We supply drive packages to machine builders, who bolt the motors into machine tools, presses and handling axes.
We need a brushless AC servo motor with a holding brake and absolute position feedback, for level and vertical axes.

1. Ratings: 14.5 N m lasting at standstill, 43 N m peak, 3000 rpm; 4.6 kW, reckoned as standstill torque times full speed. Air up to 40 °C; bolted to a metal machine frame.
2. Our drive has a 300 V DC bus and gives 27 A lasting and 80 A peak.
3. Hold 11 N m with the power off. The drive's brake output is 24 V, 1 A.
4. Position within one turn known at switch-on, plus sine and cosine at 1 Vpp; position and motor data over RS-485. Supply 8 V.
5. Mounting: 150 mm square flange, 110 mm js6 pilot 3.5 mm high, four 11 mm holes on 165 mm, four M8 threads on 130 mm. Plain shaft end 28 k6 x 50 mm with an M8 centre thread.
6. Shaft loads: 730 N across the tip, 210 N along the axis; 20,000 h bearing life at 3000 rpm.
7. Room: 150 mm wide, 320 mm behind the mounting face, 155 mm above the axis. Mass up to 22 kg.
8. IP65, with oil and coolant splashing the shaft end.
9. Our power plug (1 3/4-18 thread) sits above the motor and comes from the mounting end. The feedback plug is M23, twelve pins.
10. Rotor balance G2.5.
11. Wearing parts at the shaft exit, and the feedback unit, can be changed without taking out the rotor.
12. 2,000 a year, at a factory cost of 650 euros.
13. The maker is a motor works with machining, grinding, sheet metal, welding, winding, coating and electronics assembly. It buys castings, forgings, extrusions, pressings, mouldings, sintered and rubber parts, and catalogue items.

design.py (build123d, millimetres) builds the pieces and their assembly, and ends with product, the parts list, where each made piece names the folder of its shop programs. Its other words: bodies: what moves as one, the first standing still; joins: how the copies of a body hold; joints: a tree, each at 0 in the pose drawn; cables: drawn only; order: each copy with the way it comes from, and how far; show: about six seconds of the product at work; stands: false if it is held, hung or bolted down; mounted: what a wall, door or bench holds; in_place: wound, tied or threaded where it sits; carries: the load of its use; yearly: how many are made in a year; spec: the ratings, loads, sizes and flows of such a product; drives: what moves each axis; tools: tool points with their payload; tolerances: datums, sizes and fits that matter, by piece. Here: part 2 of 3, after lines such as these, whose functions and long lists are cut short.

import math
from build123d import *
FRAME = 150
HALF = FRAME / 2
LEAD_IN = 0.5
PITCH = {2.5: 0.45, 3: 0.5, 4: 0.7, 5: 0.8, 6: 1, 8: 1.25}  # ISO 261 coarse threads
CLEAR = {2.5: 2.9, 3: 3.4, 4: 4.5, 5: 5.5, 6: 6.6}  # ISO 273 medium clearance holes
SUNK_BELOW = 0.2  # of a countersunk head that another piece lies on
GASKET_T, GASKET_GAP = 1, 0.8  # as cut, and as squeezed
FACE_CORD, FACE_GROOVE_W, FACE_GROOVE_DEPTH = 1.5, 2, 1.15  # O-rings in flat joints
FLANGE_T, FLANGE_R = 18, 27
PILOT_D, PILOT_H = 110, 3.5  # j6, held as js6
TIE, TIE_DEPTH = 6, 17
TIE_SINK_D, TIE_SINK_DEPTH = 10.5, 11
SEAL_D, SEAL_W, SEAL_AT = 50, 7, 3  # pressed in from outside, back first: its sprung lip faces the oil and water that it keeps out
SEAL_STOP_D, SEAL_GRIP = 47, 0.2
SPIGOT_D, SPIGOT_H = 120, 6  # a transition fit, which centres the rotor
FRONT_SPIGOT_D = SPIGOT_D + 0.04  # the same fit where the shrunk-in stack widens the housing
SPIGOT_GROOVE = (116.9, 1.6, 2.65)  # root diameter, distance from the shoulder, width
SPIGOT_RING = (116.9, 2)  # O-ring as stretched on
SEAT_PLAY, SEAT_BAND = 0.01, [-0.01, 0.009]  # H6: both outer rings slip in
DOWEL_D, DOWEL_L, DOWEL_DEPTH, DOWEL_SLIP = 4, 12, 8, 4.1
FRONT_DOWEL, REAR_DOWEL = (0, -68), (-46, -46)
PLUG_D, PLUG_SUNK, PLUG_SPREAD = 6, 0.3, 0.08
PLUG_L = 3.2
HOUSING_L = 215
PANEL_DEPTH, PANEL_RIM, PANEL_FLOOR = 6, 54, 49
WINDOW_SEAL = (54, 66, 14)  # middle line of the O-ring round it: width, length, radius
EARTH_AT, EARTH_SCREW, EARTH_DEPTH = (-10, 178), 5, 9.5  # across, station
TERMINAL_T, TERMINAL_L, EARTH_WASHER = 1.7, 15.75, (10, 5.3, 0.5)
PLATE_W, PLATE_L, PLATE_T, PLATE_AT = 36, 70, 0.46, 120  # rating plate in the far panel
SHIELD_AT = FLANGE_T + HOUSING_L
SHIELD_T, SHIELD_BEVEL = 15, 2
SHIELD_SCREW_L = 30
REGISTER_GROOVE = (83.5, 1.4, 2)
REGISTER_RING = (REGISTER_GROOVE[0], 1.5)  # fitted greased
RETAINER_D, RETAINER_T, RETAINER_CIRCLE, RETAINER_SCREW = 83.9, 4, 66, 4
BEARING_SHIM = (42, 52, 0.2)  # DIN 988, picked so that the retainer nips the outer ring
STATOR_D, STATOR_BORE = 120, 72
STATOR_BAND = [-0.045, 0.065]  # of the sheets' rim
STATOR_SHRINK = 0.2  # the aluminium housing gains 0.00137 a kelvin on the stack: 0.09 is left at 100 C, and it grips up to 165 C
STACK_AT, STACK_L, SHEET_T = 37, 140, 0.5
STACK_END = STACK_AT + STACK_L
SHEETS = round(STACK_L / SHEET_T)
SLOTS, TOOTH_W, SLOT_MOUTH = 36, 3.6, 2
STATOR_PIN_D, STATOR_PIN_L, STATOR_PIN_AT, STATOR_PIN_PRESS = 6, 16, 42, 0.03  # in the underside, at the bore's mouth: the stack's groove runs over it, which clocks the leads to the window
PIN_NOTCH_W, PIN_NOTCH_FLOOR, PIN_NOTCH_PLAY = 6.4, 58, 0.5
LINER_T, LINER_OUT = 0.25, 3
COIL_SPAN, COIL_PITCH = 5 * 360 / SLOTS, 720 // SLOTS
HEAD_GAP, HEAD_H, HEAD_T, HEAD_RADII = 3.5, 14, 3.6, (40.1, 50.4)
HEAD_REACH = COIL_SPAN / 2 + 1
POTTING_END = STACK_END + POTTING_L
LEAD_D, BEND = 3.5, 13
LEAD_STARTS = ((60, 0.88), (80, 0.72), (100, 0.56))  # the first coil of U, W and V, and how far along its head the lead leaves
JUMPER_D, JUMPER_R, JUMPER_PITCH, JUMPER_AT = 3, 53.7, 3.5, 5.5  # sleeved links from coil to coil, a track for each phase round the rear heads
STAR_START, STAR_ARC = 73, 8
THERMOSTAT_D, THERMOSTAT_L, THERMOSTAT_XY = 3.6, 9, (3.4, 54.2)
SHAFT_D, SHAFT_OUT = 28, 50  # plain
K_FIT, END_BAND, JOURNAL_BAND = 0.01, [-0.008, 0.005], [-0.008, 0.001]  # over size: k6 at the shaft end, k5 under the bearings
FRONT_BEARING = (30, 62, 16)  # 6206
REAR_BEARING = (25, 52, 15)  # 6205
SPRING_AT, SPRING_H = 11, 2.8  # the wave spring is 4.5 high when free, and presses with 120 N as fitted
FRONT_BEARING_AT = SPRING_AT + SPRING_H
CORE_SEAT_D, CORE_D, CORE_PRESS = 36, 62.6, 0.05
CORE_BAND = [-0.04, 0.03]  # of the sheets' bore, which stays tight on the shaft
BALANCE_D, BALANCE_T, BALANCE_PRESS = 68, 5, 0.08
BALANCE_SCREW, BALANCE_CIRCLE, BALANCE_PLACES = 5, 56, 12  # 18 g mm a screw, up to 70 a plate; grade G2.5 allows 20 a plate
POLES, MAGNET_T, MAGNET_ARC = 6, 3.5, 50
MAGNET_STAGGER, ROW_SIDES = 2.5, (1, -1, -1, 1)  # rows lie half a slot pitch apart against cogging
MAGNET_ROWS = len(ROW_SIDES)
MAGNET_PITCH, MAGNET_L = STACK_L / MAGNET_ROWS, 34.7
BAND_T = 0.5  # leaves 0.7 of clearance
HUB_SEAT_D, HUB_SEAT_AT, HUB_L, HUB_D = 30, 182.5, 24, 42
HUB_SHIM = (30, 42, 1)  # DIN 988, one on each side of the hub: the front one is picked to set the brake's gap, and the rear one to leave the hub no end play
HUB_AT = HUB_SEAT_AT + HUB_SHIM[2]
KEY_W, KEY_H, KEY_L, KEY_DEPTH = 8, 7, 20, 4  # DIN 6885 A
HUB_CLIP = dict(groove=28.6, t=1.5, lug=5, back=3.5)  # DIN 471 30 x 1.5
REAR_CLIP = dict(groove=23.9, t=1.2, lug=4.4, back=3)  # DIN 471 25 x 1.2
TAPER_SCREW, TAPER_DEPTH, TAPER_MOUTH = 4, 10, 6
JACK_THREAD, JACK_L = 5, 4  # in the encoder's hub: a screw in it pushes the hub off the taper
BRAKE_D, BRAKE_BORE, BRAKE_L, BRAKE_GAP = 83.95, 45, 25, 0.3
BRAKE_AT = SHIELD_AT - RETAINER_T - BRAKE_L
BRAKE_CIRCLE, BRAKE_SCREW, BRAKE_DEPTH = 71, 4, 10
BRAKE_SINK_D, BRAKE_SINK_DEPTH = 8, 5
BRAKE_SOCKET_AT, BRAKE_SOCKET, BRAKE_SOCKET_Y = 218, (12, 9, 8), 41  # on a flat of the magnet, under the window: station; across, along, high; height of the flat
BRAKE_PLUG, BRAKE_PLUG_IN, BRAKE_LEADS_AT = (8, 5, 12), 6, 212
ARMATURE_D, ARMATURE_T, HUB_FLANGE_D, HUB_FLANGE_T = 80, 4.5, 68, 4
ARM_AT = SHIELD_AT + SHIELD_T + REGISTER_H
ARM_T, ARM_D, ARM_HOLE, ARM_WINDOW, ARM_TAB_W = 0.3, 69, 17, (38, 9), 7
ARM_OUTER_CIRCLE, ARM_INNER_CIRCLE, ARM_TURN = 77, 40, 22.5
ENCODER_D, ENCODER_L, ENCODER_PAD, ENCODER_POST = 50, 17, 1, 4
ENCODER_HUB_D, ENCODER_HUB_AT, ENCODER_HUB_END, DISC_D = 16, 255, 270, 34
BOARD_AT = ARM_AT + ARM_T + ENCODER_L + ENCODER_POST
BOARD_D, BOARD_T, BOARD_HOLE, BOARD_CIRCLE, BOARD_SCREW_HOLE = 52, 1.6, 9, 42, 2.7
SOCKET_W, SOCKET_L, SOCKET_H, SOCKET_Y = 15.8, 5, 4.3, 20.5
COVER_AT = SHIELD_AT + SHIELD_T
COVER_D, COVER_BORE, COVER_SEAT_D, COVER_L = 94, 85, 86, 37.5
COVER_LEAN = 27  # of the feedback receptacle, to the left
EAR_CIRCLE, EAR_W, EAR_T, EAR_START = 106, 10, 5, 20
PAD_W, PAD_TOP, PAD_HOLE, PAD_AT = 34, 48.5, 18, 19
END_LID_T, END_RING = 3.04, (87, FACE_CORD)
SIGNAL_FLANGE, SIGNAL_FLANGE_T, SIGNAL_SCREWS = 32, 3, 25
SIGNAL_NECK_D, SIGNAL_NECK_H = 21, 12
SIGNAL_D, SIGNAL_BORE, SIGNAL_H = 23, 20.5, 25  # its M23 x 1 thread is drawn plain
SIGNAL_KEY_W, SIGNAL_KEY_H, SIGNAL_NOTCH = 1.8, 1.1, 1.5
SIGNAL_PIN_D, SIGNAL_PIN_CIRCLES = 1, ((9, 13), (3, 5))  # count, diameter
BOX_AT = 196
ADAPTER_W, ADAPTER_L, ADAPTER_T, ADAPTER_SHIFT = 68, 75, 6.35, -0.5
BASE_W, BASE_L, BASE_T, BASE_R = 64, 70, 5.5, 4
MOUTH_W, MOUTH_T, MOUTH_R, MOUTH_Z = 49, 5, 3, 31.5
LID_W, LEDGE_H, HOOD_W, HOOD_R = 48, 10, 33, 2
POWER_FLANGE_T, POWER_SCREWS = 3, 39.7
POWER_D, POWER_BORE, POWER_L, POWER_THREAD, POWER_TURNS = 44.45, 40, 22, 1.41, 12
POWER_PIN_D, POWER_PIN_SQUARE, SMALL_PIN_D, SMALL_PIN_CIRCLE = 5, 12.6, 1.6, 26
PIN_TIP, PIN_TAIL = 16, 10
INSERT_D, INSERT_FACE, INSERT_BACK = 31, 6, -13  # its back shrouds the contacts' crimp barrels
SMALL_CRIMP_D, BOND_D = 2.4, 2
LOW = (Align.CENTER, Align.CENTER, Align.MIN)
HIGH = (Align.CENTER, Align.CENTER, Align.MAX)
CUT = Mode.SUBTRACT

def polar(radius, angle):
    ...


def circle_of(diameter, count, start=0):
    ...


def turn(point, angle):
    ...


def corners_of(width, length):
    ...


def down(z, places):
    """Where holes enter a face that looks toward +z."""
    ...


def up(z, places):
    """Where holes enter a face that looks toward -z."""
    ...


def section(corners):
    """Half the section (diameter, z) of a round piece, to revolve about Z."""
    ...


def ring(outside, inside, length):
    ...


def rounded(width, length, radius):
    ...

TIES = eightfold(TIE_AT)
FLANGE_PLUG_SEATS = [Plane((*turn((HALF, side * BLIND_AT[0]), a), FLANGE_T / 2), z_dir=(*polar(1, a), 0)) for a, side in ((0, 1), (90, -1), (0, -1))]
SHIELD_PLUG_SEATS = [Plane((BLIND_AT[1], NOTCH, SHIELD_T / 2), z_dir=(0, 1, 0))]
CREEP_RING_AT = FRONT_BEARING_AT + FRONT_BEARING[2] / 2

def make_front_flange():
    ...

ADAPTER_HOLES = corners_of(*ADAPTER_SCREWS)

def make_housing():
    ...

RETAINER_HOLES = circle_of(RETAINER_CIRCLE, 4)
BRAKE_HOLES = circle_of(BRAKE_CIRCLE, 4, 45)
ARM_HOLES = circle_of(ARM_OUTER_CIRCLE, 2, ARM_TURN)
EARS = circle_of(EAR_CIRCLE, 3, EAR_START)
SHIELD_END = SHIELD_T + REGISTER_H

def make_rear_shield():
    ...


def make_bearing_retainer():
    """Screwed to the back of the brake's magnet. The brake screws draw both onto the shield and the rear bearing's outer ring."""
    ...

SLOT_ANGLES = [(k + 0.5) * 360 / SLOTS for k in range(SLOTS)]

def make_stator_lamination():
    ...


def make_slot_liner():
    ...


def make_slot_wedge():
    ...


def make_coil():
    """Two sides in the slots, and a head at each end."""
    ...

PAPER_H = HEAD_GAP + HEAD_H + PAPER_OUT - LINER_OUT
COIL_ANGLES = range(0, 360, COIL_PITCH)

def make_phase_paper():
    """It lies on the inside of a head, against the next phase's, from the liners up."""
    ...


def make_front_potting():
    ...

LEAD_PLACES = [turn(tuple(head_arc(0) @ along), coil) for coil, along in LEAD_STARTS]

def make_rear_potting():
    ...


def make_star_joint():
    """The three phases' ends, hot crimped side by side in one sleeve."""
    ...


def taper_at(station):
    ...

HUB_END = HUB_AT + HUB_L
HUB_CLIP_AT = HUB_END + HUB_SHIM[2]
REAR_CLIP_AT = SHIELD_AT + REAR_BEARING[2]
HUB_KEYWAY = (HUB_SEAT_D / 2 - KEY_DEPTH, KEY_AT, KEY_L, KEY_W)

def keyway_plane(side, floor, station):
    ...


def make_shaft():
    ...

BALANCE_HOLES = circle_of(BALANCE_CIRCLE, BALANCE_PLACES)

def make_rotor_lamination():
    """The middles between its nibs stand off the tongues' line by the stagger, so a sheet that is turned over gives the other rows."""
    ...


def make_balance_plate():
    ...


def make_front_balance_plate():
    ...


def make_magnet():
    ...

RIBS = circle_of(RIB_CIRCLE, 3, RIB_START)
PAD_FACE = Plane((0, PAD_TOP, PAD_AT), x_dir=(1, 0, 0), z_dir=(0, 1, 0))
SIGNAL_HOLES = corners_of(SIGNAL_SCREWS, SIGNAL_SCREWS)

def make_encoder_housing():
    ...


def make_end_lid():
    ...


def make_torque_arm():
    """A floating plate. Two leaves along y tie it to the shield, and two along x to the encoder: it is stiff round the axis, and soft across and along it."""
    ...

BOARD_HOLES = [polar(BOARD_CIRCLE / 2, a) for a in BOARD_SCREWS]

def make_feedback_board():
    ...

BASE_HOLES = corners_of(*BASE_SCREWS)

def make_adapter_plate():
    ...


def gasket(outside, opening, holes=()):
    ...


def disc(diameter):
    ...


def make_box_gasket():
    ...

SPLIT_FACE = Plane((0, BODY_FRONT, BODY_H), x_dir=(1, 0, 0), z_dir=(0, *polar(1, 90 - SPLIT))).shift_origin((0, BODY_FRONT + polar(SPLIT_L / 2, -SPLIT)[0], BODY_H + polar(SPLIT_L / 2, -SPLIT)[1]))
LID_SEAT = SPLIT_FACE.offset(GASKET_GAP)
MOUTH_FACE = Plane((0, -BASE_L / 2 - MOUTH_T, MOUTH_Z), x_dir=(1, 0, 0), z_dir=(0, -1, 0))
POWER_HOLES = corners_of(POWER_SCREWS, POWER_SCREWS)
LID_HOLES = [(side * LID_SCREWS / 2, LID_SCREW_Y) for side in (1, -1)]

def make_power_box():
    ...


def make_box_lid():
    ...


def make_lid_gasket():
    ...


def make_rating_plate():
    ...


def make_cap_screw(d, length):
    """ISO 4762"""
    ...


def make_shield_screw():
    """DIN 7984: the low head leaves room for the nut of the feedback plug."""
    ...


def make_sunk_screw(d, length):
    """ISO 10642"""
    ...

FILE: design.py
def make_pan_screw(d, length):
    """ISO 7045"""
    head, high = {2.5: (5, 2.1), 3: (5.6, 2.4)}[d]
    with BuildPart() as screw:
        revolve(section([(0, high), (head, high, 0.55 * high), (head, 0), (d, 0), (d, 0.12 * d - length), (0.76 * d, -length), (0, -length)]), Axis.Z)
        with BuildSketch(Plane.XY.offset(high)):
            Rectangle(d, d / 4)
            Rectangle(d / 4, d)
        extrude(amount=-0.6 * high, mode=CUT)
    return screw.part


def make_set_screw(d, length):
    """ISO 4026"""
    with BuildPart() as screw:
        Cylinder(d / 2, length, align=HIGH)
        with BuildSketch():
            RegularPolygon(d / 4, 6, major_radius=False)
        extrude(amount=-d / 2, mode=CUT)
    return screw.part


def make_dowel(d, length):
    """ISO 2338"""
    with BuildPart() as pin:
        Cylinder(d / 2, length, align=LOW)
        chamfer(pin.edges().filter_by(GeomType.CIRCLE), d / 10)
    return pin.part


def make_shim(bore, outside, t):
    """DIN 988: the bore is D12 and the rim d12."""
    return ring(outside - 0.1, bore + 0.1, t)


def make_o_ring(bore, cord):
    with BuildPart() as seal:
        Torus((bore + cord) / 2, cord / 2)
    return seal.part


def make_window_ring():
    """An O-ring, as it lies in its groove."""
    width, length, radius = WINDOW_SEAL
    with BuildPart() as seal:
        with BuildSketch(Plane.XZ):
            with Locations((width / 2, 0)):
                Circle(FACE_CORD / 2)
        sweep(path=rounded(width, length, radius).wire())
    return seal.part


def make_expander_plug():
    """A cup, and the taper pin that spreads it."""
    with BuildPart() as plug:
        Cylinder((PLUG_D + PLUG_SPREAD) / 2, PLUG_L, align=HIGH)
        Hole(PLUG_D / 2 - 0.8, PLUG_L / 4)
        Cone(PLUG_D / 2 - 0.9, PLUG_D / 2 - 1.5, PLUG_L / 4, align=HIGH)
    return plug.part


def race_split(bore, outside):
    return bore + 0.32 * (outside - bore)


def ball_track(bore, outside, width, play=0):
    with BuildPart() as track:
        with Locations((0, 0, width / 2)):
            Torus((bore + outside) / 4, 0.15 * (outside - bore) + play)
    return track.part


def make_inner_ring(bore, outside, width):
    with BuildPart() as race:
        revolve(section([(bore, 0, 1), (race_split(bore, outside), 0), (race_split(bore, outside), width), (bore, width, 1)]), Axis.Z)
        add(ball_track(bore, outside, width, 0.1), mode=CUT)
    return race.part


def make_outer_ring(bore, outside, width):
    """With the balls, cage and seals, which lie back from the faces."""
    inside, rim = race_split(bore, outside) + 0.2, outside - 0.25 * (outside - bore)
    with BuildPart() as race:
        revolve(section([(inside, 0.4), (rim, 0.4), (rim, 0), (outside, 0, 1), (outside, width, 1), (rim, width), (rim, width - 0.4), (inside, width - 0.4)]), Axis.Z)
        add(ball_track(bore, outside, width))
    return race.part


def make_shaft_seal():
    d, w, rim = FRONT_BEARING[0], SEAL_W, SEAL_D + SEAL_GRIP
    case = [(SEAL_D - 1, 0), (rim, 0.7), (rim, w - 0.7), (SEAL_D - 1.4, w), (SEAL_D - 5, w), (SEAL_D - 6, 2.5)]
    lip = [(d + 4.2, 2.5), (d + 5, w - 1), (d + 3.2, w - 0.3), (d, w - 2), (d + 2.9, 2), (d, 0.7), (d, 0.3), (d + 3, 0)]
    face = [(d + 7, 0), (d + 9, 1), (SEAL_D - 8, 1), (SEAL_D - 6, 0)]
    with BuildPart() as seal:
        revolve(section(case + lip + face), Axis.Z)
    return seal.part


def make_wave_spring():
    outside, inside, t = 61.6, 52.3, 0.7
    wave = (SPRING_H - t) / 2
    rims = [Edge.make_spline([(*polar(d / 2, a), wave + polar(wave, 3 * a)[0]) for a in range(0, 360, 10)], periodic=True) for d in (inside, outside)]
    with BuildPart() as spring:
        extrude(Face.make_surface_from_curves(*rims), t, dir=(0, 0, 1))
    return spring.part


def make_circlip(groove, t, lug, back):
    inner, gap, wide = groove / 2, 4.2, 4
    across = (gap + wide) / 2
    with BuildPart() as clip:
        with BuildSketch():
            with Locations((0, 0.2 * back)):
                Circle(inner + 0.8 * back)
            with Locations((0, -0.6 * inner)):
                Rectangle(gap + 2 * wide, inner, align=(Align.CENTER, Align.MAX))
            Circle(inner + lug, mode=Mode.INTERSECT)
            Circle(inner, mode=CUT)
            Rectangle(gap, groove, align=(Align.CENTER, Align.MAX), mode=CUT)
            with Locations([(side * across, -math.sqrt((inner + lug - 2) ** 2 - across ** 2)) for side in (1, -1)]):
                Circle(1, mode=CUT)
        extrude(amount=t)
    return clip.part


def make_key():
    with BuildPart() as key:
        with BuildSketch():
            SlotOverall(KEY_L, KEY_W)
        extrude(amount=KEY_H)
        chamfer(key.edges().group_by(Axis.Z)[0] + key.edges().group_by(Axis.Z)[-1], 0.3)
    return key.part


def make_brake_magnet():
    with BuildPart() as magnet:
        add(ring(BRAKE_D, BRAKE_BORE, BRAKE_L))
        chamfer(magnet.edges().filter_by(GeomType.CIRCLE).group_by(SortBy.RADIUS)[-1], LEAD_IN)
        add(ring(ARMATURE_D - 10, BRAKE_BORE + 12, 1), mode=CUT)  # between the two pole faces
        with Locations(down(BRAKE_L, BRAKE_HOLES + RETAINER_HOLES)):
            Hole(BRAKE_SCREW / 2, BRAKE_DEPTH)
        with Locations((0, BRAKE_SOCKET_Y, BRAKE_SOCKET_AT - BRAKE_AT)):
            Box(BRAKE_D, BRAKE_SOCKET[2], BRAKE_SOCKET[1], align=(Align.CENTER, Align.MIN, Align.CENTER), mode=CUT)
    return magnet.part


def make_brake_armature():
    """Hub, flat spring and armature, riveted together."""
    face = BRAKE_AT - BRAKE_GAP - HUB_AT
    back = face - ARMATURE_T - 0.5
    with BuildPart() as armature:
        add(ring(HUB_D, HUB_SEAT_D + 0.02, HUB_L))
        with Locations((0, 0, back - HUB_FLANGE_T)):
            add(ring(HUB_FLANGE_D, HUB_D, HUB_FLANGE_T))
        with Locations((0, 0, back)):
            add(ring(HUB_FLANGE_D - 2, BRAKE_BORE + 6, 0.5))
        with Locations((0, 0, face - ARMATURE_T)):
            add(ring(ARMATURE_D, BRAKE_BORE + 1, ARMATURE_T))
        with Locations(down(back - HUB_FLANGE_T, circle_of(HUB_FLANGE_D - 10, 3, 30))):
            Cylinder(3, 1.5, align=HIGH)
        Box(KEY_W, HUB_SEAT_D / 2 + 3.3, HUB_L, align=(Align.CENTER, Align.MIN, Align.MIN), mode=CUT)
    return armature.part


ENCODER_FEET = [turn(p, ARM_TURN + COVER_LEAN) for p in circle_of(ARM_INNER_CIRCLE, 2, 90)]
ENCODER_DEPTH = 7


def make_encoder_body():
    with BuildPart() as body:
        revolve(section([(ENCODER_HUB_D + 0.2, ENCODER_PAD), (ENCODER_D, ENCODER_PAD), (ENCODER_D, ENCODER_L), (DISC_D + 2, ENCODER_L), (DISC_D + 2, ENCODER_L - 4), (ENCODER_HUB_D + 0.2, ENCODER_L - 4)]), Axis.Z)
        with Locations(down(0, ENCODER_FEET)):
            Cylinder(ARM_TAB_W / 2 - 0.5, ENCODER_PAD, align=LOW)
        with Locations(down(ENCODER_L, BOARD_HOLES)):
            Cylinder(2.6, ENCODER_POST, align=LOW)
        with Locations(up(0, ENCODER_FEET) + down(ENCODER_L + ENCODER_POST, BOARD_HOLES)):
            Hole(2.5 / 2, ENCODER_DEPTH)
    return body.part


def make_encoder_hub():
    """With the code disc. The taper screw passes through its jacking thread."""
    length = ENCODER_HUB_END - ENCODER_HUB_AT
    with BuildPart() as hub:
        revolve(section([(taper_at(ENCODER_HUB_AT), 0), (ENCODER_HUB_D, 0), (ENCODER_HUB_D, length - 3), (DISC_D, length - 3), (DISC_D, length - 2), (ENCODER_HUB_D, length - 2), (ENCODER_HUB_D, length),
                         (JACK_THREAD, length), (JACK_THREAD, length - JACK_L), (taper_at(ENCODER_HUB_END - JACK_L), length - JACK_L)]), Axis.Z)
    return hub.part


PLUG_W, PLUG_H, PLUG_IN = SOCKET_W - 2, SOCKET_H - 1.2, SOCKET_L - 1.5
GRIP = 0.04  # interference of plug, contacts and inserts


def harness_plug(length, grip=0):
    """The plug's keyed body, from its nose along +y."""
    with BuildPart() as plug:
        with Locations((0, SOCKET_L / 2 - PLUG_IN, SOCKET_H / 2)):
            Box(PLUG_W + grip, length, PLUG_H + grip, align=(Align.CENTER, Align.MIN, Align.CENTER))
            Box(3, length, SOCKET_H / 2, align=(Align.CENTER, Align.MIN, Align.MIN))
    return plug.part


def make_board_socket():
    with BuildPart() as socket:
        Box(SOCKET_W, SOCKET_L, SOCKET_H, align=LOW)
        add(harness_plug(SOCKET_L), mode=CUT)
    return socket.part


def make_harness_plug():
    return harness_plug(PLUG_IN + 2, GRIP)


def brake_plug(grip=0):
    """The plug's keyed body, as it stands in its socket."""
    across, along, high = BRAKE_PLUG
    with BuildPart() as plug:
        with Locations((0, 0, BRAKE_SOCKET[2] - BRAKE_PLUG_IN)):
            Box(across + grip, along + grip, high, align=LOW)
            Box(2, along / 2 + 1, high, align=(Align.CENTER, Align.MIN, Align.MIN))
    return plug.part


def make_brake_socket():
    with BuildPart() as socket:
        Box(*BRAKE_SOCKET, align=LOW)
        add(brake_plug(), mode=CUT)
        chamfer(socket.faces().sort_by(Axis.Z)[-1].inner_wires()[0].edges(), 0.3)
    return socket.part


def make_brake_plug():
    return brake_plug(GRIP)


def make_earth_terminal():
    palm, t, tube, end, barrel = 8.5, TERMINAL_T, 4.8, TERMINAL_L, 7
    with BuildPart() as lug:
        with BuildSketch():
            Circle(palm / 2)
            Rectangle(palm / 2, palm, align=(Align.MIN, Align.CENTER))
            Rectangle(end - barrel + 1, tube - 1, align=(Align.MIN, Align.CENTER))
            Circle(5.3 / 2, mode=CUT)
        extrude(amount=t)
        with BuildSketch(Plane.YZ.offset(end - barrel)):
            with Locations((0, tube / 2 + 0.1)):
                Circle(tube / 2)
        extrude(amount=barrel)
    return lug.part


def receptacle_flange(width, t, radius, bore, holes):
    with BuildPart() as flange:
        with BuildSketch():
            RectangleRounded(width, width, radius)
            Circle(bore / 2, mode=CUT)
            with Locations(holes):
                Circle(CLEAR[3] / 2, mode=CUT)
        extrude(amount=t)
    return flange.part


POWER_PINS = corners_of(POWER_PIN_SQUARE, POWER_PIN_SQUARE)
SMALL_PINS = [(0, 0), *circle_of(SMALL_PIN_CIRCLE, 4)]
SIGNAL_PINS = [p for count, d in SIGNAL_PIN_CIRCLES for p in circle_of(d, count, 90)]


def make_power_flange():
    return receptacle_flange(MOUTH_W, POWER_FLANGE_T, MOUTH_R, INSERT_D, POWER_HOLES)


def make_power_shell():
    first = POWER_L - POWER_TURNS * POWER_THREAD - 0.7
    thread = [(POWER_D - 1.3 * (k % 2 == 0), first + k * POWER_THREAD / 2) for k in range(2 * POWER_TURNS + 1)]
    with BuildPart() as shell:
        revolve(section([(INSERT_D, POWER_FLANGE_T), (POWER_D - 1.3, POWER_FLANGE_T), *thread, (POWER_D - 2, POWER_L), (POWER_BORE + 1, POWER_L), (POWER_BORE, POWER_L - 0.5),
                         (POWER_BORE, INSERT_FACE - 1), (INSERT_D, INSERT_FACE - 1)]), Axis.Z)
        with Locations((0, -POWER_BORE / 2, INSERT_FACE - 1)):
            Box(2, 2.6, POWER_L - INSERT_FACE - 0.5, align=LOW)  # polarising key
    return shell.part


EARTH_PIN = POWER_PINS[2]
BOND = Plane((0, 0, POWER_FLANGE_T / 2), z_dir=(*EARTH_PIN, 0)).offset(math.hypot(*EARTH_PIN) + POWER_PIN_D / 2)
BOND_L = INSERT_D / 2 - math.hypot(*EARTH_PIN) - POWER_PIN_D / 2


def make_earth_bond():
    """The receptacle's own link from its earth contact to flange and shell."""
    with BuildPart() as bond:
        Cylinder((BOND_D + GRIP) / 2, BOND_L, align=LOW)
    return bond.part


def make_power_insert():
    with BuildPart() as insert:
        revolve(section([(0, INSERT_BACK), (INSERT_D + GRIP, INSERT_BACK), (INSERT_D + GRIP, INSERT_FACE - 1), (POWER_BORE - 3, INSERT_FACE - 1), (POWER_BORE - 3, INSERT_FACE), (0, INSERT_FACE)]), Axis.Z)
        for pins, d in ((POWER_PINS, POWER_PIN_D), (SMALL_PINS, SMALL_PIN_D)):
            with Locations(down(INSERT_FACE, pins)):
                Hole((d - GRIP) / 2, INSERT_FACE - INSERT_BACK)
        with Locations(up(INSERT_BACK, SMALL_PINS)):
            Hole(SMALL_CRIMP_D / 2, -INSERT_BACK / 2)
        with Locations(BOND.offset(-1)):
            Cylinder(BOND_D / 2, BOND_L + 2, align=LOW, mode=CUT)
    return insert.part


def make_pin(d, tail, tip):
    with BuildPart() as pin:
        revolve(section([(0, tail), (d, tail), (d, tip, 0.4 * d), (0, tip)]), Axis.Z)
    return pin.part


def make_signal_flange():
    with BuildPart() as flange:
        add(receptacle_flange(SIGNAL_FLANGE, SIGNAL_FLANGE_T, 3, PAD_HOLE, SIGNAL_HOLES))
        add(ring(SIGNAL_NECK_D, PAD_HOLE, SIGNAL_NECK_H))
    return flange.part


def make_signal_shell():
    with BuildPart() as shell:
        revolve(section([(PAD_HOLE, SIGNAL_NECK_H), (SIGNAL_D - 1, SIGNAL_NECK_H), (SIGNAL_D, SIGNAL_NECK_H + 0.5), (SIGNAL_D, SIGNAL_H - 0.5), (SIGNAL_D - 1, SIGNAL_H),
                         (SIGNAL_BORE, SIGNAL_H), (SIGNAL_BORE, SIGNAL_NECK_H + 3), (PAD_HOLE, SIGNAL_NECK_H + 3)]), Axis.Z)
        with Locations((0, SIGNAL_BORE / 2, SIGNAL_NECK_H + 3)):
            Box(SIGNAL_KEY_W, 2 * SIGNAL_KEY_H, SIGNAL_H - SIGNAL_NECK_H - 3 - LEAD_IN, align=LOW)  # polarising key
        with Locations((0, 0, SIGNAL_H)):
            Box(SIGNAL_D + 1, SIGNAL_NOTCH, SIGNAL_NOTCH, align=HIGH, mode=CUT)
    return shell.part


def make_signal_insert():
    with BuildPart() as insert:
        with BuildSketch(Plane.XY.offset(SIGNAL_NECK_H / 2)):
            Circle((PAD_HOLE + GRIP) / 2)
            with Locations(SIGNAL_PINS):
                Circle((SIGNAL_PIN_D - GRIP) / 2, mode=CUT)
        extrude(amount=SIGNAL_NECK_H)
    return insert.part


def make_power_gasket():
    return gasket(rounded(MOUTH_W, MOUTH_W, MOUTH_R), disc(INSERT_D + 1), POWER_HOLES)


def make_feedback_gasket():
    return gasket(rounded(PAD_W, PAD_W, 3), disc(PAD_HOLE), SIGNAL_HOLES)


# Places
MOTOR = Plane((0, 0, HALF), x_dir=(-1, 0, 0), z_dir=(0, 1, 0)).location
OVER = Rot(180, 0, 0)
SQUEEZED = Pos(Z=(GASKET_GAP - GASKET_T) / 2)
ADAPTER = Pos(0, BOX_AT, FRAME)
BOX = ADAPTER * Pos(Z=ADAPTER_T + GASKET_GAP)
LID = BOX * LID_SEAT.location
POWER = BOX * MOUTH_FACE.offset(GASKET_GAP).location
EARTH = Pos(*EARTH_AT, FRAME)


def at(station, angle=0):
    return MOTOR * Pos(Z=station) * Rot(Z=angle)


COVER = at(COVER_AT, -COVER_LEAN)
SIGNAL = COVER * PAD_FACE.offset(GASKET_GAP).location
END_LID = COVER * Pos(Z=COVER_L)
ENCODER = at(ARM_AT + ARM_T, -COVER_LEAN)
BOARD = at(BOARD_AT, -COVER_LEAN)
SOCKET = BOARD * Pos(0, SOCKET_Y, BOARD_T)
BRAKE_LEADS = Pos(0, BRAKE_SOCKET_AT, HALF + BRAKE_SOCKET_Y)
MAGNET_PLACES = [at(STACK_AT + (row + 0.5) * MAGNET_PITCH - MAGNET_L / 2, (pole + 0.5) * 360 / POLES - MAGNET_ARC / 2 + side * MAGNET_STAGGER) for row, side in enumerate(ROW_SIDES) for pole in range(POLES)]
SHEET_STATIONS = [STACK_AT + k * SHEET_T for k in range(SHEETS)]
ROTOR_PLACES = [at(s) if ROW_SIDES[k * MAGNET_ROWS // SHEETS] > 0 else at(s + SHEET_T) * Rot(Y=180) for k, s in enumerate(SHEET_STATIONS)]
TRIM_HOLES = [BALANCE_HOLES[k] for k in (1, 5)]  # these two screws make up for the empty ends of the brake hub's keyway


def groove_middle(groove):
    return groove[1] + groove[2] / 2


if __name__ == "__main__":
    stator_sheet, rotor_sheet = make_stator_lamination(), make_rotor_lamination()
    liner, wedge, coil, magnet = make_slot_liner(), make_slot_wedge(), make_coil(), make_magnet()
    paper, balance_screw, shield_screw = make_phase_paper(), make_set_screw(BALANCE_SCREW, BALANCE_T), make_shield_screw()

    plug, hub_shim = make_expander_plug(), make_shim(*HUB_SHIM)
    dowel, spigot_ring = make_dowel(DOWEL_D, DOWEL_L), make_o_ring(*SPIGOT_RING)
    m6x20, m5x12, m4x25, m4x10, m3x16, m3x8 = (make_cap_screw(*size) for size in ((6, 20), (5, 12), (4, 25), (4, 10), (3, 16), (3, 8)))
    sunk_m4x10, sunk_m4x12, sunk_m3x10 = (make_sunk_screw(*size) for size in ((4, 10), (4, 12), (3, 10)))
    pan_m3x6, pan_m25x6 = make_pan_screw(3, 6), make_pan_screw(2.5, 6)
    power_pin, small_pin = make_pin(POWER_PIN_D, -PIN_TAIL, PIN_TIP), make_pin(SMALL_PIN_D, -PIN_TAIL, PIN_TIP)
    signal_pin = make_pin(SIGNAL_PIN_D, 2, SIGNAL_H - 2)
    ring_in = FACE_GROOVE_DEPTH / 2
    assembly = Compound(children=[
        at(FLANGE_T) * make_housing(),  # Housing-1
        at(0) * make_front_flange(),  # Front flange-1
        at(SHIELD_AT) * make_rear_shield(),  # Rear shield-1
        *[at(0) * p * m6x20 for p in up(TIE_SINK_DEPTH, TIES)],  # Flange screw
        *[at(SHIELD_AT) * p * shield_screw for p in down(SHIELD_T, TIES)],  # Shield screw
        *[at(0) * p * dowel for p in up(FLANGE_T + DOWEL_DEPTH, [FRONT_DOWEL]) + down(SHIELD_AT - DOWEL_DEPTH, [REAR_DOWEL])],  # Dowel
        *[at(s) * p.offset(-PLUG_SUNK).location * plug for s, seats in ((0, FLANGE_PLUG_SEATS), (SHIELD_AT, SHIELD_PLUG_SEATS)) for p in seats],  # Expander plug
        *[at(s) * spigot_ring for s in (FLANGE_T + groove_middle(SPIGOT_GROOVE), SHIELD_AT - groove_middle(SPIGOT_GROOVE))],  # Spigot O-ring
        Plane((HALF - PANEL_DEPTH, PLATE_AT, HALF), x_dir=(0, 1, 0), z_dir=(1, 0, 0)).location * make_rating_plate(),  # Rating plate-1
        *[at(s) * stator_sheet for s in SHEET_STATIONS],  # Stator lamination
        Pos(0, STATOR_PIN_AT, HALF - PIN_NOTCH_FLOOR - PIN_NOTCH_PLAY - STATOR_PIN_L) * make_dowel(STATOR_PIN_D, STATOR_PIN_L),  # Stator pin-1
        *[at(STACK_AT - LINER_OUT, a) * liner for a in SLOT_ANGLES],  # Slot liner
        *[at(STACK_AT - LINER_OUT, a) * wedge for a in SLOT_ANGLES],  # Slot wedge
        *[at(STACK_AT, a) * coil for a in COIL_ANGLES],  # Coil
        *[at(s, a) * paper for s in (STACK_AT - LINER_OUT - PAPER_H, STACK_END + LINER_OUT) for a in COIL_ANGLES],  # Phase paper
        at(STACK_END + JUMPER_AT - JUMPER_PITCH / 2, STAR_START) * make_star_joint(),  # Star joint-1
        at(STACK_AT) * make_front_potting(),  # Front potting-1
        at(STACK_END) * make_rear_potting(),  # Rear potting-1
        at(POTTING_END) * Pos(*THERMOSTAT_XY) * make_pin(THERMOSTAT_D, -THERMOSTAT_L, 1),  # Thermostat-1
        at(0) * make_shaft(),  # Shaft-1
        *[p * rotor_sheet for p in ROTOR_PLACES],  # Rotor lamination
        at(STACK_AT) * OVER * make_front_balance_plate(),  # Front balance plate-1
        at(STACK_END) * make_balance_plate(),  # Balance plate-1
        *[at(STACK_END) * p * balance_screw for p in down(BALANCE_T, TRIM_HOLES)],  # Balance screw
        *[p * magnet for p in MAGNET_PLACES],  # Magnet
        at(STACK_AT) * ring(CORE_D + 2 * (MAGNET_T + BAND_T), CORE_D + 2 * MAGNET_T, STACK_L),  # Rotor band-1
        at(SEAL_AT + SEAL_W) * OVER * make_shaft_seal(),  # Shaft seal-1
        at(SPRING_AT) * make_wave_spring(),  # Wave spring-1
        at(CREEP_RING_AT) * make_o_ring(FRONT_BEARING[1], FACE_CORD),  # Bearing O-ring-1
        at(FRONT_BEARING_AT) * make_inner_ring(*FRONT_BEARING),  # Front bearing inner ring-1
        at(FRONT_BEARING_AT) * make_outer_ring(*FRONT_BEARING),  # Front bearing outer ring-1
        at(SHIELD_AT) * make_inner_ring(*REAR_BEARING),  # Rear bearing inner ring-1
        at(SHIELD_AT) * make_outer_ring(*REAR_BEARING),  # Rear bearing outer ring-1
        at(SHIELD_AT + REAR_BEARING[2]) * make_shim(*BEARING_SHIM),  # Bearing shim-1
        at(REAR_CLIP_AT) * make_circlip(**REAR_CLIP),  # Bearing circlip-1
        at(SHIELD_AT - RETAINER_T) * make_bearing_retainer(),  # Bearing retainer-1
        *[at(SHIELD_AT) * p * sunk_m4x10 for p in down(-SUNK_BELOW, RETAINER_HOLES)],  # Retainer screw
        at(BRAKE_AT) * make_brake_magnet(),  # Brake magnet-1
        BRAKE_LEADS * make_brake_socket(),  # Brake socket-1
        BRAKE_LEADS * make_brake_plug(),  # Brake plug-1
        *[at(SHIELD_AT) * p * m4x25 for p in down(SHIELD_END - BRAKE_SINK_DEPTH, BRAKE_HOLES)],  # Brake screw
        at(HUB_AT) * make_brake_armature(),  # Brake armature-1
        at(0) * keyway_plane(1, *HUB_KEYWAY[:2]).location * make_key(),  # Brake key-1
        *[at(s) * hub_shim for s in (HUB_SEAT_AT, HUB_END)],  # Brake shim
        at(HUB_CLIP_AT) * make_circlip(**HUB_CLIP),  # Brake circlip-1
        at(ARM_AT, ARM_TURN) * make_torque_arm(),  # Torque arm-1
        *[at(ARM_AT) * p * pan_m3x6 for p in down(ARM_T, ARM_HOLES)],  # Arm screw
        ENCODER * make_encoder_body(),  # Encoder body-1
        at(ENCODER_HUB_AT) * make_encoder_hub(),  # Encoder hub-1
        at(ENCODER_HUB_END) * make_cap_screw(TAPER_SCREW, 12),  # Taper screw-1
        *[ENCODER * p * pan_m25x6 for p in up(-ARM_T, ENCODER_FEET) + down(ENCODER_L + ENCODER_POST + BOARD_T, BOARD_HOLES)],  # Encoder screw
        BOARD * make_feedback_board(),  # Feedback board-1
        SOCKET * make_board_socket(),  # Board socket-1
        SOCKET * make_harness_plug(),  # Harness plug-1
        at(COVER_AT + groove_middle(REGISTER_GROOVE)) * make_o_ring(*REGISTER_RING),  # Register O-ring-1
        COVER * make_encoder_housing(),  # Encoder housing-1
        *[COVER * p * m4x10 for p in down(EAR_T, EARS)],  # Ear screw
        END_LID * Pos(Z=-ring_in) * make_o_ring(*END_RING),  # End O-ring-1
        END_LID * make_end_lid(),  # End lid-1
        *[END_LID * p * sunk_m3x10 for p in down(END_LID_T, RIBS)],  # End screw
        COVER * PAD_FACE.location * SQUEEZED * make_feedback_gasket(),  # Feedback gasket-1
        SIGNAL * make_signal_flange(),  # Feedback receptacle flange-1
        SIGNAL * make_signal_shell(),  # Feedback receptacle shell-1
        SIGNAL * make_signal_insert(),  # Feedback receptacle insert-1
        *[SIGNAL * p * signal_pin for p in down(0, SIGNAL_PINS)],  # Feedback pin
        ADAPTER * Pos(Z=-ring_in) * make_window_ring(),  # Window O-ring-1
        ADAPTER * make_adapter_plate(),  # Adapter plate-1
        *[ADAPTER * p * sunk_m4x12 for p in down(ADAPTER_T - SUNK_BELOW, ADAPTER_HOLES)],  # Adapter screw
        EARTH * Rot(Z=90) * make_earth_terminal(),  # Earth terminal-1
        EARTH * Pos(Z=TERMINAL_T) * ring(*EARTH_WASHER),  # Earth washer-1
        EARTH * Pos(Z=TERMINAL_T + EARTH_WASHER[2]) * make_cap_screw(EARTH_SCREW, 10),  # Earth screw-1
        ADAPTER * Pos(Z=ADAPTER_T) * SQUEEZED * make_box_gasket(),  # Box gasket-1
        BOX * make_power_box(),  # Power box-1
        *[BOX * p * m5x12 for p in down(BASE_T, BASE_HOLES)],  # Box screw
        BOX * SPLIT_FACE.location * SQUEEZED * make_lid_gasket(),  # Lid gasket-1
        LID * make_box_lid(),  # Box lid-1
        *[LID * p * m3x16 for p in down(LEDGE_H, LID_HOLES)],  # Lid screw
        BOX * MOUTH_FACE.location * SQUEEZED * make_power_gasket(),  # Power gasket-1
        POWER * make_power_flange(),  # Power receptacle flange-1
        POWER * make_power_shell(),  # Power receptacle shell-1
        POWER * make_power_insert(),  # Power receptacle insert-1
        *[POWER * p * power_pin for p in down(0, POWER_PINS)],  # Power pin
        *[POWER * p * small_pin for p in down(0, SMALL_PINS)],  # Control pin
        POWER * BOND.location * make_earth_bond(),  # Earth bond-1
        *[f * p * m3x8 for f, t, holes in ((POWER, POWER_FLANGE_T, POWER_HOLES), (SIGNAL, SIGNAL_FLANGE_T, SIGNAL_HOLES)) for p in down(t, holes)],  # Receptacle screw
    ])


def copies(name, count, first=1):
    return [f"{name}-{k}" for k in range(first, first + count)]


def each(names, way, travel):
    """One step of the order for each copy."""
    return [{"put": [name], "from": way, "travel": travel} for name in names]


def step(names, way, travel):
    return {"put": names, "from": way, "travel": travel}


def spot(frame, x=0, y=0, z=0):
    return [round(v, 2) for v in (frame * Pos(x, y, z)).position]


def way(frame, x=0, y=0, z=1):
    return [round(v, 4) for v in (frame * Pos(x, y, z)).position - frame.position]


def made(folder, material, finish):
    return {"folder": folder, "material": material, "finish": finish}


def bought(name, material, finish, grams, **more):
    return {"bought": name, "material": material, "finish": finish, "grams": grams, **more}


def female(d, places, z, depth):
    return [{"male": False, "d": d, "pitch": PITCH[d], "from": [x, y, z], "to": [x, y, z + depth]} for x, y in places]


def banded(*rounds):
    """Size bands of round faces, each (diameter as drawn, z, band)."""
    return {"features": [{"at": [0, 0, z], "d": d, "size": band} for d, z, band in rounds]}


def lead(d, colour, *points):
    return {"d": d, "finish": f"{colour} plastic", "through": [["frame", list(p), list(heading)] for p, heading in points]}


FRONT, REAR, TOP, BELOW = [0, -1, 0], [0, 1, 0], [0, 0, 1], [0, 0, -1]
PAINT, BLACK_STEEL = "#232427 paint", "blackened steel"
BRAKE = "permanent-magnet holding brake 11 N m, 24 V 0.7 A, 84 x 45.5, bore 30, with 2-pole socket"
ENCODER_UNIT = f"optical encoder, single-turn absolute with sine and cosine tracks, 5 V, 50 mm, taper hub 1:10 with M{JACK_THREAD} jacking thread"
POWER_UNIT = "motor power receptacle 1 3/4-18, flange 49, back 31, crimp contacts: 4 pins 600 V 46 A, earth bonded to the shell, and 5 pins 13 A"
SIGNAL_UNIT = "feedback receptacle M23, 12 pins, keyed at 0 deg, 60 V 7 A, square flange"
STATOR_SHEETS, ROTOR_SHEETS = copies("Stator lamination", SHEETS), copies("Rotor lamination", SHEETS)
LINERS, WEDGES, COILS, MAGNETS = copies("Slot liner", SLOTS), copies("Slot wedge", SLOTS), copies("Coil", SLOTS // 2), copies("Magnet", POLES * MAGNET_ROWS)
PAPERS = copies("Phase paper", 2 * len(COILS))
SLOT_COILS = [COILS[round((a + COIL_SPAN / 2 * (1 if k % 2 else -1)) * SLOTS / 720) % len(COILS)] for k, a in enumerate(SLOT_ANGLES)]
FLANGE_PLUGS, SHIELD_PLUGS = copies("Expander plug", len(FLANGE_PLUG_SEATS)), copies("Expander plug", len(SHIELD_PLUG_SEATS), len(FLANGE_PLUG_SEATS) + 1)
POWER_RECEPTACLE = ["Power receptacle flange-1", "Power receptacle shell-1", "Power receptacle insert-1", *copies("Power pin", 4), *copies("Control pin", 5), "Earth bond-1"]
SIGNAL_RECEPTACLE = ["Feedback receptacle flange-1", "Feedback receptacle shell-1", "Feedback receptacle insert-1", *copies("Feedback pin", 12)]
SPIGOT_LANDS = (SPIGOT_GROOVE[1] / 2, SPIGOT_H - 2 * LEAD_IN)


def bend_of(x, station, z, radius, start):
    """A quarter bend about a station and a height z. From -90 degrees it turns from rearward to upward, from 0 on to forward."""
    return [([round(v, 2) for v in Vector(x, station, z) + Vector(0, *polar(radius, a))], [0, *(round(v, 4) for v in polar(1, a + 90))]) for a in range(start, start + 91, 30)]


def to_pin(x, station, pin, bend=BEND):
    """A lead that rises at x and a station, turns forward in the power box and meets a pin's tail."""
    tail = spot(POWER, *pin, -PIN_TAIL)
    return *bend_of(x, station - bend, tail[2] - bend, bend, 0), (spot(POWER, *pin, INSERT_BACK - 1), FRONT), (tail, FRONT)


def from_rear(x, station, height, pin, bend=BEND):
    """The same for a lead that starts toward the rear, at a height above the axis."""
    return *bend_of(x, station, HALF + height + bend, bend, -90), *to_pin(x, station + bend, pin, bend)


def from_brake(side, pin):
    """From the brake's plug up between two phase leads."""
    x = side - (LEAD_PLACES[1][0] + LEAD_PLACES[2][0]) / 2
    return (spot(BRAKE_LEADS, 1.5 * side, 0, BRAKE_SOCKET[2] - BRAKE_PLUG_IN + BRAKE_PLUG[2]), TOP), ((round(x, 2), BRAKE_LEADS_AT, FRAME), TOP), *to_pin(x, BRAKE_LEADS_AT, pin, 8)


def from_coil(x, y, pin):
    return (spot(MOTOR, x, y, STACK_END + HEAD_GAP + HEAD_H), REAR), *from_rear(-x, POTTING_END, y, pin)


def jumper(phase, start, end):
    """A link along its phase's track, from one angle to another."""
    places = [at(STACK_END + JUMPER_AT + phase * JUMPER_PITCH, start + (end - start) * k / 3) for k in range(4)]
    return lead(JUMPER_D, "#e8dfc0", *[(spot(p, JUMPER_R), way(p, 0, 1, 0)) for p in places])


def jumpers(phase):
    """Five links put a phase's six coils in series, each against the one before, and a sixth goes to the star joint."""
    tips = [LEAD_STARTS[phase][0] + HEAD_REACH + k * 360 / POLES for k in range(POLES)]
    return [*[jumper(phase, a, b - 3) for a, b in zip(tips, tips[1:])], jumper(phase, tips[-1], STAR_START + 360)]


product = {
    "name": "AC servo motor, 150 mm frame, with holding brake",
    "yearly": 2000,
    "pieces": {
        "Housing": made("housing", "aluminium 6063-T6", PAINT),
        "Front flange": made("front_flange", "aluminium 6061-T6", "aluminium"),
        "Rear shield": made("rear_shield", "aluminium 6061-T6", PAINT),
        "Bearing retainer": made("bearing_retainer", "stainless steel 303", "stainless steel"),
        "Stator lamination": made("stator_lamination", "electrical steel M400-50A", "grey steel"),
        "Rotor lamination": made("rotor_lamination", "electrical steel M400-50A", "grey steel"),
        "Shaft": made("shaft", "steel C45", "bright steel"),
        "Front balance plate": made("front_balance_plate", "aluminium 6061-T6", "aluminium"),
        "Balance plate": made("balance_plate", "aluminium 6061-T6", "aluminium"),
        "Torque arm": made("torque_arm", "stainless spring steel 301", "stainless steel"),
        "Feedback board": made("feedback_board", "FR4", "green plastic"),
        "Encoder housing": made("encoder_housing", "aluminium A380", PAINT),
        "End lid": made("end_lid", "aluminium 5052-H32", PAINT),
        "Adapter plate": made("adapter_plate", "aluminium 6061-T6", PAINT),
        "Power box": made("power_box", "aluminium A380", PAINT),
        "Box lid": made("box_lid", "aluminium A380", PAINT),
        "Rating plate": made("rating_plate", "aluminium 5052-H32", "aluminium"),
        **{f"{name} gasket": made(f"{name.lower()}_gasket", "rubber NBR", "black rubber") for name in ("Box", "Lid", "Power", "Feedback")},
        "Slot liner": bought("aramid slot liner 0.25, class F", "aramid paper", "#e8dfc0 plastic", 1),
        "Slot wedge": bought("polyester U slot wedge 0.35, class F", "polyester laminate", "#d9d2b4 plastic", 0.6),
        "Phase paper": bought("aramid phase insulation 0.25, class F", "aramid paper", "#e8dfc0 plastic", 0.2),
        "Star joint": bought("hot crimp sleeve 12 mm2 in an insulating cap, class F", "copper, tinned", "#e8dfc0 plastic", 2),
        "Coil": bought("enamelled copper wire 0.9, class F, 6 turns of six in hand, 24 A", "copper", "copper", 90),  # a bundle of wires, drawn as one solid
        "Front potting": bought("epoxy potting resin, heat conducting, class F", "epoxy resin", "#e4e0d4 plastic", 100),
        "Rear potting": bought("epoxy potting resin, heat conducting, class F, for the lead end", "epoxy resin", "#e4e0d4 plastic", 140),
        "Thermostat": bought("winding thermostat 145 C, normally closed, 24 V", "steel", "blue plastic", 1),
        "Magnet": bought("NdFeB arc magnet N30SH, 34.7 x 3.5, 50 deg", "NdFeB", "nickel", 26.3),
        "Rotor band": bought("glass banding tape with resin", "glass fibre", "#b9a66a plastic", 29),
        "Front bearing inner ring": bought("ball bearing 6206-2RS C3, 30 x 62 x 16", "bearing steel", "bright steel", 60),
        "Front bearing outer ring": bought("ball bearing 6206-2RS C3, 30 x 62 x 16", "bearing steel", "bright steel", 140),
        "Rear bearing inner ring": bought("ball bearing 6205-2RS C3, 25 x 52 x 15", "bearing steel", "bright steel", 40),
        "Rear bearing outer ring": bought("ball bearing 6205-2RS C3, 25 x 52 x 15", "bearing steel", "bright steel", 90),
        "Wave spring": bought("wave spring washer for bearing 6206, 61.6 x 52.3 x 0.7, 120 N", "spring steel", "bright steel", 4.6),
        "Shaft seal": bought("rotary shaft seal 30 x 50 x 7, type AS, FKM", "rubber FKM", "#3a2322 rubber", 20),
        "Bearing circlip": bought("shaft circlip DIN 471 25 x 1.2, groove 23.9 x 1.3", "spring steel", BLACK_STEEL, 1.8, flexible=True),
        "Brake circlip": bought("shaft circlip DIN 471 30 x 1.5, groove 28.6 x 1.6", "spring steel", BLACK_STEEL, 3.2, flexible=True),
        "Bearing shim": bought("shim ring 42 x 52 x 0.2, steel, DIN 988", "steel", "bright steel", 1.1),
        "Brake shim": bought("shim ring 30 x 42 x 1, steel, DIN 988", "steel", "bright steel", 5.3),
        "Brake key": bought("parallel key DIN6885 A 8 x 7 x 20, steel C45", "steel C45", "bright steel", 8),
        "Brake magnet": bought(BRAKE, "steel", "zinc steel", 770, threads=female(BRAKE_SCREW, BRAKE_HOLES + RETAINER_HOLES, BRAKE_L, -BRAKE_DEPTH)),
        "Brake socket": bought(BRAKE, "PA6", "ivory plastic", 1),
        "Brake plug": bought("keyed crimp plug, 3 mm pitch, 2 pins, 250 V 5 A, 125 C", "PA6", "ivory plastic", 0.6),
        "Brake armature": bought(BRAKE, "steel", "bright steel", 330),
        "Encoder body": bought(ENCODER_UNIT, "aluminium", "aluminium", 75,
                               threads=female(2.5, ENCODER_FEET, 0, ENCODER_DEPTH) + female(2.5, BOARD_HOLES, ENCODER_L + ENCODER_POST, -ENCODER_DEPTH)),
        "Encoder hub": bought(ENCODER_UNIT, "stainless steel", "stainless steel", 18, threads=female(JACK_THREAD, [(0, 0)], ENCODER_HUB_END - ENCODER_HUB_AT, -JACK_L)),
        "Board socket": bought("board socket, 1.25 mm pitch, 10 pins, side entry, 50 V 1 A", "PA6", "ivory plastic", 0.4),
        "Harness plug": bought("keyed crimp plug, 1.25 mm pitch, 10 pins, 50 V 1 A", "PA6", "ivory plastic", 0.3),
        "Power receptacle flange": bought(POWER_UNIT, "aluminium", PAINT, 13),
        "Power receptacle shell": bought(POWER_UNIT, "brass", "nickel", 55),
        "Power receptacle insert": bought(POWER_UNIT, "PA6", "black plastic", 15),
        "Power pin": bought(POWER_UNIT, "brass", "silver", 4),
        "Control pin": bought(POWER_UNIT, "brass", "silver", 0.5),
        "Earth bond": bought(POWER_UNIT, "brass", "silver", 0.1),
        "Feedback receptacle flange": bought(SIGNAL_UNIT, "zinc", PAINT, 20),
        "Feedback receptacle shell": bought(SIGNAL_UNIT, "brass", "nickel", 15),
        "Feedback receptacle insert": bought(SIGNAL_UNIT, "PA6", "#2b241c plastic", 4),
        "Feedback pin": bought(SIGNAL_UNIT, "brass", "gold", 0.15),
        "Earth terminal": bought("bare ring terminal 4 mm2, M5", "copper, tinned", "tin", 1.5),
        "Expander plug": bought("short pin expander sealing plug 6 x 3.2", "stainless steel", PAINT, 0.7),
        "Spigot O-ring": bought("O-ring 116 x 2, NBR", "rubber NBR", "black rubber", 1.4),
        "Register O-ring": bought("O-ring 83 x 1.5, NBR", "rubber NBR", "black rubber", 0.6),
        "Window O-ring": bought("O-ring 67 x 1.5, NBR", "rubber NBR", "black rubber", 0.5),
        "Bearing O-ring": {"bought": "ORING 62x1.5"},
        "End O-ring": {"bought": "ORING 87x1.5"},
        "Dowel": {"bought": "ISO2338 4x12"},
        "Stator pin": {"bought": "ISO2338 6x16"},
        # Every screw but the earth screw goes in with thread locker, which the joins don't list
        **{name: {"bought": size, "finish": BLACK_STEEL} for name, size in {
            "Flange screw": "ISO4762 M6x20", "Box screw": "ISO4762 M5x12", "Brake screw": "ISO4762 M4x25", "Ear screw": "ISO4762 M4x10",
            "Taper screw": "ISO4762 M4x12", "Retainer screw": "ISO10642 M4x10", "Adapter screw": "ISO10642 M4x12", "End screw": "ISO10642 M3x10",
            "Receptacle screw": "ISO4762 M3x8", "Lid screw": "ISO4762 M3x16", "Balance screw": "ISO4026 M5x5"}.items()},
        "Shield screw": bought("low head socket cap screw DIN 7984 M6x30", "steel", BLACK_STEEL, 7.5,
                               threads=[{"male": True, "d": TIE, "pitch": PITCH[TIE], "from": [0, 0, 0], "to": [0, 0, -SHIELD_SCREW_L]}]),
        "Earth screw": {"bought": "ISO4762 M5x10"},
        "Earth washer": {"bought": "DIN137 M5"},
        "Arm screw": {"bought": "ISO7045 M3x6"},
        "Encoder screw": {"bought": "ISO7045 M2.5x6"},
    },
    "bodies": {
        "frame": [],
        "rotor": ["Shaft-1", *ROTOR_SHEETS, *MAGNETS, "Rotor band-1", "Front balance plate-1", "Balance plate-1", *copies("Balance screw", 2), "Front bearing inner ring-1", "Rear bearing inner ring-1",
                  "Bearing circlip-1", "Brake armature-1", "Brake key-1", *copies("Brake shim", 2), "Brake circlip-1", "Encoder hub-1", "Taper screw-1"],
    },
    "joins": [
        *[[a, b, "weld"] for a, b in zip(STATOR_SHEETS, STATOR_SHEETS[1:])],
        *[[sheet, "Housing-1", "press"] for sheet in STATOR_SHEETS],  # a shrink fit, made with the housing at 160 C, when it has 0.19 of play
        *[[name, coil, "glue"] for names in (LINERS, WEDGES) for name, coil in zip(names, SLOT_COILS)],  # the impregnating resin bonds coils, liners, wedges and sheets all to each other
        ["Front potting-1", STATOR_SHEETS[0], "glue"], ["Rear potting-1", STATOR_SHEETS[-1], "glue"],
        *[[name, f"{end} potting-1", "glue"] for name in COILS for end in ("Front", "Rear")],
        *[[name, coil, "glue"] for name, coil in zip(PAPERS, COILS + COILS)],
        *[[name, "Rear potting-1", "glue"] for name in ("Thermostat-1", "Star joint-1")],
        *[[a, b, "glue"] for a, b in zip(ROTOR_SHEETS, ROTOR_SHEETS[1:])],  # the strip's bonding varnish, baked with the pile clamped on a keyed mandrel
        *[[name, "Shaft-1", "press"] for name in (*ROTOR_SHEETS, "Front balance plate-1", "Balance plate-1")],
        *[[name, ROTOR_SHEETS[(2 * (k // POLES) + 1) * SHEETS // MAGNET_ROWS // 2], "glue"] for k, name in enumerate(MAGNETS)],  # each is glued to all the sheets under it
        *[["Rotor band-1", name, "glue"] for name in MAGNETS],
        *[[f"{end} bearing inner ring-1", "Shaft-1", "press"] for end in ("Front", "Rear")],
        ["Shaft seal-1", "Front flange-1", "press"],
        *[[name, "Front flange-1", "press"] for name in FLANGE_PLUGS],  # an expander plug slips in, and its pin is driven home to spread it
        *[[name, "Rear shield-1", "press"] for name in SHIELD_PLUGS],
        *[[name, "Housing-1", "press"] for name in (*copies("Dowel", 2), "Stator pin-1")],
        ["Board socket-1", "Feedback board-1", "solder"],
        ["Brake socket-1", "Brake magnet-1", "glue"],  # the brake's maker pots it in with the coil
        ["Harness plug-1", "Board socket-1", "press"], ["Brake plug-1", "Brake socket-1", "press"],  # their contacts grip, and a friction latch keeps them in
        *[[name, unit[2], "press"] for unit in (POWER_RECEPTACLE, SIGNAL_RECEPTACLE) for name in unit[:2] + unit[3:]],
        ["Rating plate-1", "Housing-1", "glue"],
    ],
    "tolerances": {
        "Housing": banded((STATOR_D, STACK_L / 2, "H6"), (STATOR_D, HOUSING_L - SPIGOT_H / 2, "H6")),
        "Front flange": banded((PILOT_D, -PILOT_H / 2, "js6"), *[(FRONT_SPIGOT_D, FLANGE_T + h, "js6") for h in SPIGOT_LANDS],
                               *[(FRONT_BEARING[1] + SEAT_PLAY, CREEP_RING_AT + side * FACE_GROOVE_W, SEAT_BAND) for side in (1, -1)]),
        "Rear shield": banded(*[(SPIGOT_D, -h, "h6") for h in SPIGOT_LANDS], (REAR_BEARING[1] + SEAT_PLAY, REAR_BEARING[2] / 2, SEAT_BAND)),
        "Stator lamination": banded((STATOR_D + STATOR_SHRINK, SHEET_T / 2, STATOR_BAND)),
        "Rotor lamination": banded((CORE_SEAT_D - CORE_PRESS, SHEET_T / 2, CORE_BAND)),
        "Shaft": banded((SHAFT_D + K_FIT, -SHAFT_OUT / 2, END_BAND), (FRONT_BEARING[0] + K_FIT, FRONT_BEARING_AT, JOURNAL_BAND),
                        (REAR_BEARING[0] + K_FIT, SHIELD_AT + REAR_BEARING[2] / 2, JOURNAL_BAND)),
    },
    "joints": [{"name": "shaft", "type": "hinge", "on": "frame", "moves": "rotor", "at": [0, 0, HALF], "axis": FRONT}],
    "drives": [{"joint": "shaft", "by": ["Coil-1", "Magnet-1"], "rated": 14.5, "peak": 43, "speed": 18000, "brake": True}],

    "tools": [{"on": "Shaft-1", "at": [0, -SHAFT_OUT, HALF], "payload_kg": 74}],
    # Rails, all from the drive in its cabinet:
    #   motor     three phases from a 300 V bus, 24.1 A rated and 73 A peak: pins U, V, W, 4 mm2 leads to the star winding
    #   earth     fourth large pin, bonded to its shell; 4 mm2 lead to the ring terminal on the housing. Flange, shield, encoder housing and adapter plate
    #             are screwed down on bare joint faces, the power box on its four bare feet and the lid on its two bare lands
    #   brake     24 V 0.7 A from the drive's brake output, through its safety contact: two small pins, 0.75 mm2 leads, keyed plug on the magnet
    #   sensor    24 V 10 mA from the drive's thermostat input: two small pins, 0.25 mm2 leads; the fifth small pin is spare
    #   feedback  8 V 0.2 A: M23 receptacle, harness and plug to the board, which makes 5 V for the optical head on its flexible lead.
    #             Three twisted pairs go back, for 120 ohm inputs: sine and cosine, 1 Vpp against their own references, and RS-485 for position and motor data
    # Each lead in the power box ends in a crimp contact, which is latched into the insert's back while the lid is off.
    # Fuses, overload protection and the stop button are the cabinet's. At the button the drive stops the shaft, the brake's supply drops,
    # and a safety timer cuts the drive once the brake has closed (stop category 1).
    "cables": [
        *[lead(LEAD_D, colour, *from_coil(*place, POWER_PINS[pin])) for place, colour, pin in zip(LEAD_PLACES, ("black", "red", "white"), (1, 0, 3))],
        *[link for phase in range(3) for link in jumpers(phase)],
        lead(LEAD_D, "#9fb52a", *from_rear(EARTH_AT[0], EARTH_AT[1] + TERMINAL_L, HALF + 2.5, EARTH_PIN, 11)),
        lead(1.8, "red", *from_brake(1, SMALL_PINS[1])),
        lead(1.8, "blue", *from_brake(-1, SMALL_PINS[0])),
        *[lead(1.2, "yellow", *from_rear(dx - THERMOSTAT_XY[0], POTTING_END + 1, THERMOSTAT_XY[1], SMALL_PINS[pin], 6)) for dx, pin in ((-0.7, 3), (0.7, 4))],
        lead(3, "grey", (spot(SOCKET, 0, SOCKET_L / 2 + 2, SOCKET_H / 2), way(SOCKET, 0, 1, 0)), (spot(SIGNAL, 0, 0, 2), way(SIGNAL))),
        lead(0.3, "#c8791e", (spot(ENCODER, -ENCODER_D / 2, 0, ENCODER_L - 3), way(ENCODER, -1, 0, 0)), (spot(BOARD, -BOARD_D / 2 - 3, 0, -2), REAR),
             *[(spot(BOARD, inward - BOARD_D / 2, 0, BOARD_T + 0.6), way(BOARD, 1, 0, 0)) for inward in (0, 4)]),
    ],
    "order": [
        {"put": ["Housing-1"]},
        step(["Dowel-1"], FRONT, 15), step(["Dowel-2"], REAR, 15), step(["Stator pin-1"], BELOW, 20),
        {"group": "stator", "steps": [
            {"put": STATOR_SHEETS[:1]}, *each(STATOR_SHEETS[1:], REAR, 5),
            step(LINERS, REAR, 150), step(WEDGES, REAR, 150),  # the inserter pushes each wedge in together with its coil
            *[{"put": [name], "in_place": "wound"} for name in COILS],
            step(PAPERS[:len(COILS)], FRONT, 20), step(PAPERS[len(COILS):], REAR, 20),
            step(["Star joint-1"], REAR, 20),
            {"put": ["Front potting-1", "Rear potting-1"], "in_place": "poured"},
            step(["Thermostat-1"], REAR, 15)]},
        step(["@stator"], FRONT, 190),
        {"group": "flange", "steps": [
            {"put": ["Front flange-1"]},
            *[step([name], way(at(0) * seat.location), 10) for name, seat in zip(FLANGE_PLUGS, FLANGE_PLUG_SEATS)],
            step(["Wave spring-1"], REAR, 25), step(["Bearing O-ring-1"], REAR, 15), step(["Spigot O-ring-1"], REAR, 15)]},
        step(["@flange"], FRONT, 20), step(copies("Flange screw", 8), FRONT, 35),
        {"group": "core", "steps": [{"put": ROTOR_SHEETS[:1]}, *each(ROTOR_SHEETS[1:], REAR, 5)]},
        {"group": "brake", "steps": [{"put": ["Brake magnet-1", "Brake socket-1"]}, step(["Bearing retainer-1"], REAR, 10), step(copies("Retainer screw", 4), REAR, 15)]},
        {"group": "shield", "steps": [
            {"put": ["Rear shield-1"]},
            *[step([name], way(at(0) * seat.location), 10) for name, seat in zip(SHIELD_PLUGS, SHIELD_PLUG_SEATS)],
            step(["Bearing shim-1"], FRONT, 25), step(["Spigot O-ring-2"], FRONT, 15), step(["Register O-ring-1"], REAR, 10)]},
